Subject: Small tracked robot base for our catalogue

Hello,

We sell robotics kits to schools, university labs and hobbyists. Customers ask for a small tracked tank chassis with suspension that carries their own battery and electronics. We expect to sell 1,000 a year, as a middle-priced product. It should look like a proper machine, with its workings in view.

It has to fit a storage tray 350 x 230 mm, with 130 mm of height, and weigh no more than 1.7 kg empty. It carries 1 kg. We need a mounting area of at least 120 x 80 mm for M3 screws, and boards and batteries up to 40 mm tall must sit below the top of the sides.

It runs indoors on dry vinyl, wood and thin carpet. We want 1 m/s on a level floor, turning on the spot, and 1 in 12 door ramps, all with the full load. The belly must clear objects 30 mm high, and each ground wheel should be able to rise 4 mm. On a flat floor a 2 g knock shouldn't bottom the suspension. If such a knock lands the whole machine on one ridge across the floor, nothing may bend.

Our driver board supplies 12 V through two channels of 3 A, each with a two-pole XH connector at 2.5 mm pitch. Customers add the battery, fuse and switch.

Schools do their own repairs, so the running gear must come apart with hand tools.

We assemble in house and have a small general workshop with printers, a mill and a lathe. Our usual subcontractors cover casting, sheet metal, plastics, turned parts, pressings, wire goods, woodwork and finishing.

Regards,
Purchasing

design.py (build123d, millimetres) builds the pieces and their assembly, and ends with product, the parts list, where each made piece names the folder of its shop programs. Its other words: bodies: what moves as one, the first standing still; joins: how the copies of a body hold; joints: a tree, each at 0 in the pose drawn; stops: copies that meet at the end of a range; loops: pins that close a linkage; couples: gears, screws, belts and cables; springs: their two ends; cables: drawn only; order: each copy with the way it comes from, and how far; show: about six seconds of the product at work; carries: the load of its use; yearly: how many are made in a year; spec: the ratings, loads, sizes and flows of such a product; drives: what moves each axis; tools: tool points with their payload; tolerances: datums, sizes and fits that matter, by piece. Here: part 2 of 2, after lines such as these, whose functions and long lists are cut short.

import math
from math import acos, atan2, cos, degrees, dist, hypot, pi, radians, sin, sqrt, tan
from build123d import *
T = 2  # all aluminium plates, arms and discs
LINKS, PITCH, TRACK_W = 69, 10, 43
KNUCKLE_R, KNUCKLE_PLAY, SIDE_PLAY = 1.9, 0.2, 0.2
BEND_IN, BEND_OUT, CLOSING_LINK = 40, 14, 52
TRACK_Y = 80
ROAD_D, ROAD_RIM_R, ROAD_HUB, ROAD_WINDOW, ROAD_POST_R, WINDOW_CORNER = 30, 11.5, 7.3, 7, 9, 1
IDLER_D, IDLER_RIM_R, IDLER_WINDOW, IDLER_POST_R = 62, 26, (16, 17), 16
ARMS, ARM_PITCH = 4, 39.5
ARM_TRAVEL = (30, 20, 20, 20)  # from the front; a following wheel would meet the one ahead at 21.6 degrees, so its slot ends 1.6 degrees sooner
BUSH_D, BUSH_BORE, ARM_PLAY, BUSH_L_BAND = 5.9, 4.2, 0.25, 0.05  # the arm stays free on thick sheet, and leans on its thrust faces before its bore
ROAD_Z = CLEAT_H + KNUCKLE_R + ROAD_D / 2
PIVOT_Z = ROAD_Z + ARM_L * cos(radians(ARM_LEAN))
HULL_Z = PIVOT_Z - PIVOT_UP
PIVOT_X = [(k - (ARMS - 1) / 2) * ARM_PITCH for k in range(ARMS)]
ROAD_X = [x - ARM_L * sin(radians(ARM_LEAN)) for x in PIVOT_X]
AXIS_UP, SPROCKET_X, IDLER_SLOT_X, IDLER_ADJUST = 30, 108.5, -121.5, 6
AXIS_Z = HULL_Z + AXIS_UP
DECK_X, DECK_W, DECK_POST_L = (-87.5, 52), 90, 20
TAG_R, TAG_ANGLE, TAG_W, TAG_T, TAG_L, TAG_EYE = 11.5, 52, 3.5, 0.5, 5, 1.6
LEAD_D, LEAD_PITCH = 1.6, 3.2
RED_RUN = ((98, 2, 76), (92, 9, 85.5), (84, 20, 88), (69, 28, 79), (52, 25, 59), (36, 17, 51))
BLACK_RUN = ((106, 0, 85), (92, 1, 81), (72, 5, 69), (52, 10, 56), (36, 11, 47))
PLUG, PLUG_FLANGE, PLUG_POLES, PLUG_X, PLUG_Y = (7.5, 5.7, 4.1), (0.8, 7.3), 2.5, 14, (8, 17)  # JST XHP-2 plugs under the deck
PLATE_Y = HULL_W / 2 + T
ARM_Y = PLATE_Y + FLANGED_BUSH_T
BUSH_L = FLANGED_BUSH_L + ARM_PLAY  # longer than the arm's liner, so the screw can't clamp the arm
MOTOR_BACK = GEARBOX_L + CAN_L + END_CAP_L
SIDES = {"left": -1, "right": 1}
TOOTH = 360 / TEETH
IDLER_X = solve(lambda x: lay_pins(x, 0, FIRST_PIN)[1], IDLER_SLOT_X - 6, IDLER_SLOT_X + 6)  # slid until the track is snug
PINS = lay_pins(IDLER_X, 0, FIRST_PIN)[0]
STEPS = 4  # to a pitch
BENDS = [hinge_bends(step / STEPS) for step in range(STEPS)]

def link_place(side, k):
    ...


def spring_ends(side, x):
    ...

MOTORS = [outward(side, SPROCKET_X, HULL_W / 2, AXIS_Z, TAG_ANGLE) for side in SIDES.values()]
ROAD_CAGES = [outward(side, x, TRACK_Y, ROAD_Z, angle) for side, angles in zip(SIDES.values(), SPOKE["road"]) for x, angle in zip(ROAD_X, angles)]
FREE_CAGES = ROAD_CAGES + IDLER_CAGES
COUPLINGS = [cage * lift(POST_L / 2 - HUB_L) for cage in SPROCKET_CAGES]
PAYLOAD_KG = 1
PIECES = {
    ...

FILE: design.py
    "Anchor screw": {"bought": "ISO4762 M3x16", "finish": "stainless steel"},
    "Deck screw": {"bought": "ISO7045 M3x8", "finish": "stainless steel"},
    "Set screw, thread lock": {"bought": "ISO4026 M3x5"},
    "Bracket nut": {"bought": "ISO4032 M3"},
    "Anchor nut": {"bought": "ISO4032 M3", "finish": "blackened steel"},
    "Pivot nut": {"bought": "ISO4032 M4", "finish": "blackened steel"},
    **{name: {"bought": "large washer ISO7093 M4, 12 x 1", "material": "mild steel", "finish": "blackened steel", "grams": 0.77} for name in ("Pivot washer", "Idler washer")},
    "Idler lock washer": {"bought": "spring lock washer M4, DIN 7980, square section, 4.1 x 7 x 1.2", "material": "zinc steel", "finish": "zinc steel", "grams": 0.19},
    "Pivot liner": {"bought": "flanged plain bush 6 x 8 x 4, flange 12, plastic", "material": "filled pa6 with solid lubricant", "finish": "dark grey plastic", "grams": 0.22},
    "Thrust washer": {"bought": "thrust washer 8.2 x 12 x 1, graphite-filled PTFE", "material": "PTFE", "finish": "black plastic", "grams": 0.13},
}


def copies(name, group, each=1):
    """The copies of a piece that belong to one group, which has so many of them."""
    return [f"{name}-{group * each + k + 1}" for k in range(each)]


def steps(names, way, travel):
    return [{"put": list(names), "from": list(way), "travel": travel}]


def cage(n):
    """Discs, screws and bearing rings of the n-th cage, each as (inner side, outer side), and its three posts."""
    roads, free = len(ROAD_CAGES), len(FREE_CAGES)
    if n < free:
        discs = copies("Road wheel disc", n, 2) if n < roads else copies("Idler disc", n - roads, 2)
    else:
        discs = copies("Inner sprocket disc", n - free) + copies("Outer sprocket disc", n - free)
    screws = copies("Disc screw, thread lock", n, 6)
    return {"discs": discs, "posts": copies("Wheel post", n, 3), "screws": (screws[::2], screws[1::2]),
            "outer": copies("Bearing outer ring", n, 2) if n < free else [], "inner": copies("Bearing inner ring", n, 2) if n < free else []}


def turning(n):
    parts = cage(n)
    return parts["discs"] + parts["posts"] + parts["screws"][0] + parts["screws"][1] + parts["outer"]


def cage_steps(n, out, back):
    """A free wheel is built aside and slid on; a sprocket's outer disc is screwed to the posts only once both discs are on the coupling's flats."""
    parts = cage(n)
    inner = [{"put": parts["discs"][:1]}, *steps(parts["posts"], out, 10), *steps(parts["screws"][0], back, 12)]
    outer = [*steps(parts["discs"][1:], out, 10), *steps(parts["screws"][1], out, 12)]
    bearings = [step for *rings, way in zip(parts["outer"], parts["inner"], (back, out)) for step in steps(rings, way, 8)]
    aside, in_place = (inner + outer + bearings, []) if bearings else (inner, outer)
    return [{"group": f"cage {n + 1}", "steps": aside}, *steps([f"@cage {n + 1}"], out, 40), *in_place]


def hinge(name, on, x, y, z, **more):
    return {"name": name, "type": "hinge", "on": on, "moves": name, "at": [x, y, z], "axis": [0, 1, 0], **more}


ABOVE, BELOW = (0, 0, 1), (0, 0, -1)
WALLS = ["Front wall-1", "Rear wall-1"]
bodies, joints, joins, stops, springs, drives, loops, couples = {"hull": ["Floor plate-1"]}, [], [], [], [], [], [], []
order = [{"put": ["Floor plate-1"]}, *steps(copies("Angle bracket", 0, 4) + copies("Deck post", 0, 4), ABOVE, 10),
         *steps(copies("Bracket screw, thread lock", 0, 8)[::2] + copies("Deck screw", 0, 8)[::2], BELOW, 12), *steps(copies("Bracket nut", 0, 8)[::2], ABOVE, 8)]
running_gear, tracks = [], []
for s, (hand, side) in enumerate(SIDES.items()):
    out, back = (0, side, 0), (0, -side, 0)
    plate, motor, shaft_copy = f"Side plate-{s + 1}", f"Motor-{s + 1}", f"Motor shaft-{s + 1}"
    unit = [f"Gearbox-{s + 1}", motor, f"Motor end cap-{s + 1}", shaft_copy]
    on_plate = [{"put": [plate]}, *steps(unit, back, 20), *steps(copies("Motor screw, thread lock", s, 2), out, 10)]

    # Arms and road wheels. The liner's flange and the thrust washer bear the wheel's overhang; both run with a smear of silicone grease
    for k, travel in enumerate(ARM_TRAVEL):
        n = s * ARMS + k
        arm_body, wheel_body = f"{hand} arm {k + 1}", f"{hand} road wheel {k + 1}"
        one = {name: f"{name}-{n + 1}" for name in PIECES}
        bodies[arm_body] = [one[name] for name in ("Swing arm", "Pivot liner", "Thrust washer", "Spring screw, thread lock", "Stop sleeve", "Road axle",
                                                   "Axle screw, thread lock", "Small cone", "Hub screw, thread lock")] + cage(n)["inner"]
        bodies[wheel_body] = turning(n)
        joins.append([one["Pivot liner"], one["Swing arm"], "press"])
        joints += [hinge(arm_body, "hull", PIVOT_X[k], side * (ARM_Y + T / 2), PIVOT_Z, range=[0, travel]),
                   hinge(wheel_body, arm_body, ROAD_X[k], side * TRACK_Y, ROAD_Z)]
        stops += [{"joint": arm_body, "at": end, "between": [one["Stop sleeve"], plate]} for end in (0, travel)]
        fixed, moving = spring_ends(side, PIVOT_X[k])
        springs.append({"copy": one["Spring"], "from": ["hull", list(fixed)], "to": [arm_body, list(moving)]})
        order += [{"group": arm_body, "steps": [{"put": [one["Swing arm"]]}, *steps([one["Pivot liner"]], back, 8), *steps([one["Pivot bush"]], back, 8),
                                                *steps([one["Road axle"]], out, 10), *steps([one["Axle screw, thread lock"]], back, 12)]},
                  {"group": f"spring {n + 1}", "steps": [{"put": [one["Anchor screw"]]}, *steps([one["Spring"]], back, 18), *steps([one["Anchor nut"]], back, 12)]}]
        on_plate += [*steps([f"@{arm_body}"], out, 15), *steps([one["Thrust washer"]], out, 10), *steps([one["Pivot washer"]], out, 10),
                     *steps([one["Pivot screw, thread lock"]], out, 16), *steps([one["Pivot nut"]], back, 8),
                     *steps([f"@spring {n + 1}"], out, 20), *steps([one["Spring screw, thread lock"]], out, 16), *steps([one["Stop sleeve"]], back, 8)]
        running_gear += [*cage_steps(n, out, back), *steps([one["Small cone"]], out, 10), *steps([one["Hub screw, thread lock"]], out, 14)]

    # Idler; with the track on, its axle is slid along the slot until the top run sags 5 mm at most, held by its flats, and clamped from inside the open hull
    n = len(ROAD_CAGES) + s
    bodies[f"{hand} idler"] = turning(n)
    joints.append(hinge(f"{hand} idler", "hull", IDLER_X, side * TRACK_Y, AXIS_Z))
    on_plate += [*steps([f"Idler axle-{s + 1}"], out, 10), *steps([f"Idler washer-{s + 1}"], back, 5), *steps([f"Idler lock washer-{s + 1}"], back, 5),
                 *steps([f"Idler screw-{s + 1}"], back, 16)]
    running_gear += [*cage_steps(n, out, back), *steps([f"Small cone-{n + 1}"], out, 10), *steps([f"Hub screw, thread lock-{n + 1}"], out, 14)]

    # Hull. Each wall is staked to the left plate as it is put in, so that it stands square on its shoulders when the right plate comes
    joins += [[wall, plate, "stake"] for wall in WALLS]
    if s == 0:
        on_plate += [step for wall in WALLS for step in steps([wall], back, 20)]
    order += [{"group": f"{hand} side", "steps": on_plate}, *steps([f"@{hand} side"], out, 70 if s else 130),
              *steps(copies("Bracket screw, thread lock", s, 4)[1::2], out, 12), *steps(copies("Bracket nut", s, 4)[1::2], back, 8)]

    # Sprocket
    n = len(FREE_CAGES) + s
    hub, cone_copy, clamp_screw = f"Coupling-{s + 1}", f"Large cone-{s + 1}", f"Sprocket screw, thread lock-{s + 1}"
    bodies[f"{hand} sprocket"] = [shaft_copy, hub, *copies("Set screw, thread lock", s, 2), cone_copy, clamp_screw] + turning(n)
    joints.append(hinge(f"{hand} sprocket", "hull", SPROCKET_X, side * PLATE_Y, AXIS_Z))
    drives.append({"joint": f"{hand} sprocket", "by": [unit[0], shaft_copy], "rated": 0.1, "peak": 0.35, "speed": 350 * 6})  # the torques are estimates
    running_gear += [*steps([hub], out, 20), *steps(copies("Set screw, thread lock", s, 2), Plane(COUPLINGS[s]).y_dir, 10),
                     *cage_steps(n, out, back), *steps([cone_copy], out, 10), *steps([clamp_screw], out, 16)]

    # Track
    links, pins = copies("Track link", s, LINKS), copies("Track pin", s, LINKS)
    joins += [[pin_copy, link_copy, "press"] for pin_copy, link_copy in zip(pins, links)]
    chain = [f"{hand} link {k + 1}" for k in range(LINKS)]
    bodies.update({name: [link_copy, pin_copy] for name, link_copy, pin_copy in zip(chain, links, pins)})
    joints.append(hinge(chain[0], "hull", SPROCKET_X, side * TRACK_Y, AXIS_Z))
    couples.append({"follows": chain[0], "drive": f"{hand} sprocket", "ratio": 1, "between": [links[0], f"Outer sprocket disc-{s + 1}"]})
    for k in range(1, LINKS):
        joints.append(hinge(chain[k], chain[k - 1], PINS[k][0], side * TRACK_Y, PINS[k][1], range=[-BEND_OUT - BENDS[0][k], BEND_IN - BENDS[0][k]], limp=True))
    loops.append({"between": [chain[-1], chain[0]], "at": [PINS[0][0], side * TRACK_Y, PINS[0][1]], "axis": [0, 1, 0]})
    *laid, last = [(CLOSING_LINK + 1 + k) % LINKS for k in range(LINKS)]
    for k in laid:
        tracks += steps([links[k]], Plane(link_place(side, k)).z_dir, 12)
    swung = Plane(link_place(side, last) * Rot(0, BEND_IN, 0))
    tracks += [{**steps([links[last]], swung.x_dir, 22)[0], "turn": {"at": list(swung.origin), "axis": [0, 1, 0], "angle": BEND_IN}}, *steps(pins, out, 45)]

for n in range(len(FREE_CAGES)):
    joins += [[ring, disc, "press"] for ring, disc in zip(cage(n)["outer"], cage(n)["discs"])]
joins += [[name, "Floor plate-1", "rests"] for name in copies("Lead plug", 0, 2)]  # they hang on their leads until the user plugs them in
order += [*running_gear, *tracks, *steps(copies("Lead plug", 0, 2), ABOVE, 10), *steps(["Deck-1"], ABOVE, 60), *steps(copies("Deck screw", 0, 8)[1::2], ABOVE, 12)]


def lead(s, pole, colour, run):
    """From one tag of a motor, along the run, into the back of its plug."""
    side = list(SIDES.values())[s]
    tag = (MOTORS[s] * Pos(-pole * TAG_R, 0, TAG_EYE - TAG_L - MOTOR_BACK)).position
    socket = Vector(PLUG_X + PLUG[0] / 2, PLUG_Y[s] + pole * PLUG_POLES / 2, HULL_Z + T + PLUG[2] / 2)
    middle = [tag, *map(Vector, run), socket]
    beside = [(after - before).cross(Vector(0, 0, 1)).normalized() * side * LEAD_PITCH / 2 for before, after in zip(middle, middle[2:])]
    points = [tag, *[at + step for at, step in zip(middle[1:], beside)], socket]
    ways = [(after - before).normalized() for before, after in zip([tag, *points], points[1:])] + [Vector(-1, 0, 0)]
    return {"d": LEAD_D, "finish": f"{colour} plastic", "through": [["hull", list(at), list(way)] for at, way in zip(points, ways)]}


def track_at(hand, step):
    """The joints of one side's wheels and links, with its track run forward by so many steps."""
    whole, part = divmod(step, STEPS)
    run = PITCH * step / STEPS
    return {f"{hand} sprocket": -TOOTH * step / STEPS, f"{hand} idler": -degrees(run / (IDLER_D / 2 + KNUCKLE_R)),
            **{f"{hand} road wheel {k + 1}": -degrees(run / (ROAD_D / 2)) for k in range(ARMS)},
            **{f"{hand} link {k + 1}": round(BENDS[part][(k - whole) % LINKS] - BENDS[0][k], 4) for k in range(1, LINKS)}}


def drive(left, right, seconds):
    """Each track runs from one step to another."""
    count = max(abs(left[1] - left[0]), abs(right[1] - right[0]))
    return [{"move": {name: value for hand, (start, stop) in zip(SIDES, (left, right)) for name, value in track_at(hand, start + (stop - start) * n // count).items()},
             "seconds": seconds / count, "steady": True} for n in range(1, count + 1)]


def bump(lifted):
    return {"move": {f"{hand} arm {k + 1}": angle for hand in SIDES for k, angle in enumerate(lifted)}, "seconds": 0.35}


RUN, PULLED = 8 * STEPS, (1, 0, 0, 2)
show = [bump(PULLED), *drive((0, RUN), (0, RUN), 1.5), *map(bump, ((28, 0, 0, 2), (8, 19, 0, 2), (1, 0, 19, 2), (1, 0, 0, 19), PULLED)),
        *drive((RUN, 0), (RUN, RUN), 1.3), *drive((0, RUN), (RUN, 0), 1.3)]

product = {
    "name": "Tracked tank chassis robot", "yearly": 1000, "pieces": PIECES,
    "bodies": bodies, "joints": joints, "loops": loops, "couples": couples, "joins": joins, "stops": stops, "springs": springs, "drives": drives, "order": order, "show": show,
    # One rail, 6 to 12 V DC and 4 A at most, from a battery through a dual H-bridge, both of which the user adds.
    # Each motor takes one channel, 0.1 A idle and about 2 A at stall, by a red and a black 22 AWG lead and a 3 A plug; they face opposite ways, so one runs reversed.
    # There is no brake, encoder, sensor or stop button; the user fits a fuse and a switch at the battery.
    # The footprint is short, and the nose rears above about 0.2 N m a side, so the driver ramps the start.
    "cables": [lead(s, *wire) for s in range(len(SIDES)) for wire in ((1, "red", RED_RUN), (-1, "black", BLACK_RUN))],
    "tools": [{"on": "Deck-1", "at": [sum(DECK_X) / 2, 0, HULL_Z + 2 * T + DECK_POST_L], "payload_kg": PAYLOAD_KG}],
    "carries": [{"on": ["Deck-1"], "newtons": 10 * PAYLOAD_KG}],
    "tolerances": {"Pivot bush": {"general": "ISO 2768-mK", "datums": [[(BUSH_D + BUSH_BORE) / 4, 0, 0], [BUSH_D / 2, 0, BUSH_L / 2]],
                                  "features": [{"at": [(BUSH_D + BUSH_BORE) / 4, 0, BUSH_L], "place": BUSH_L_BAND}]}},
    "spec": {"grams": 1450, "volts": 12},
}
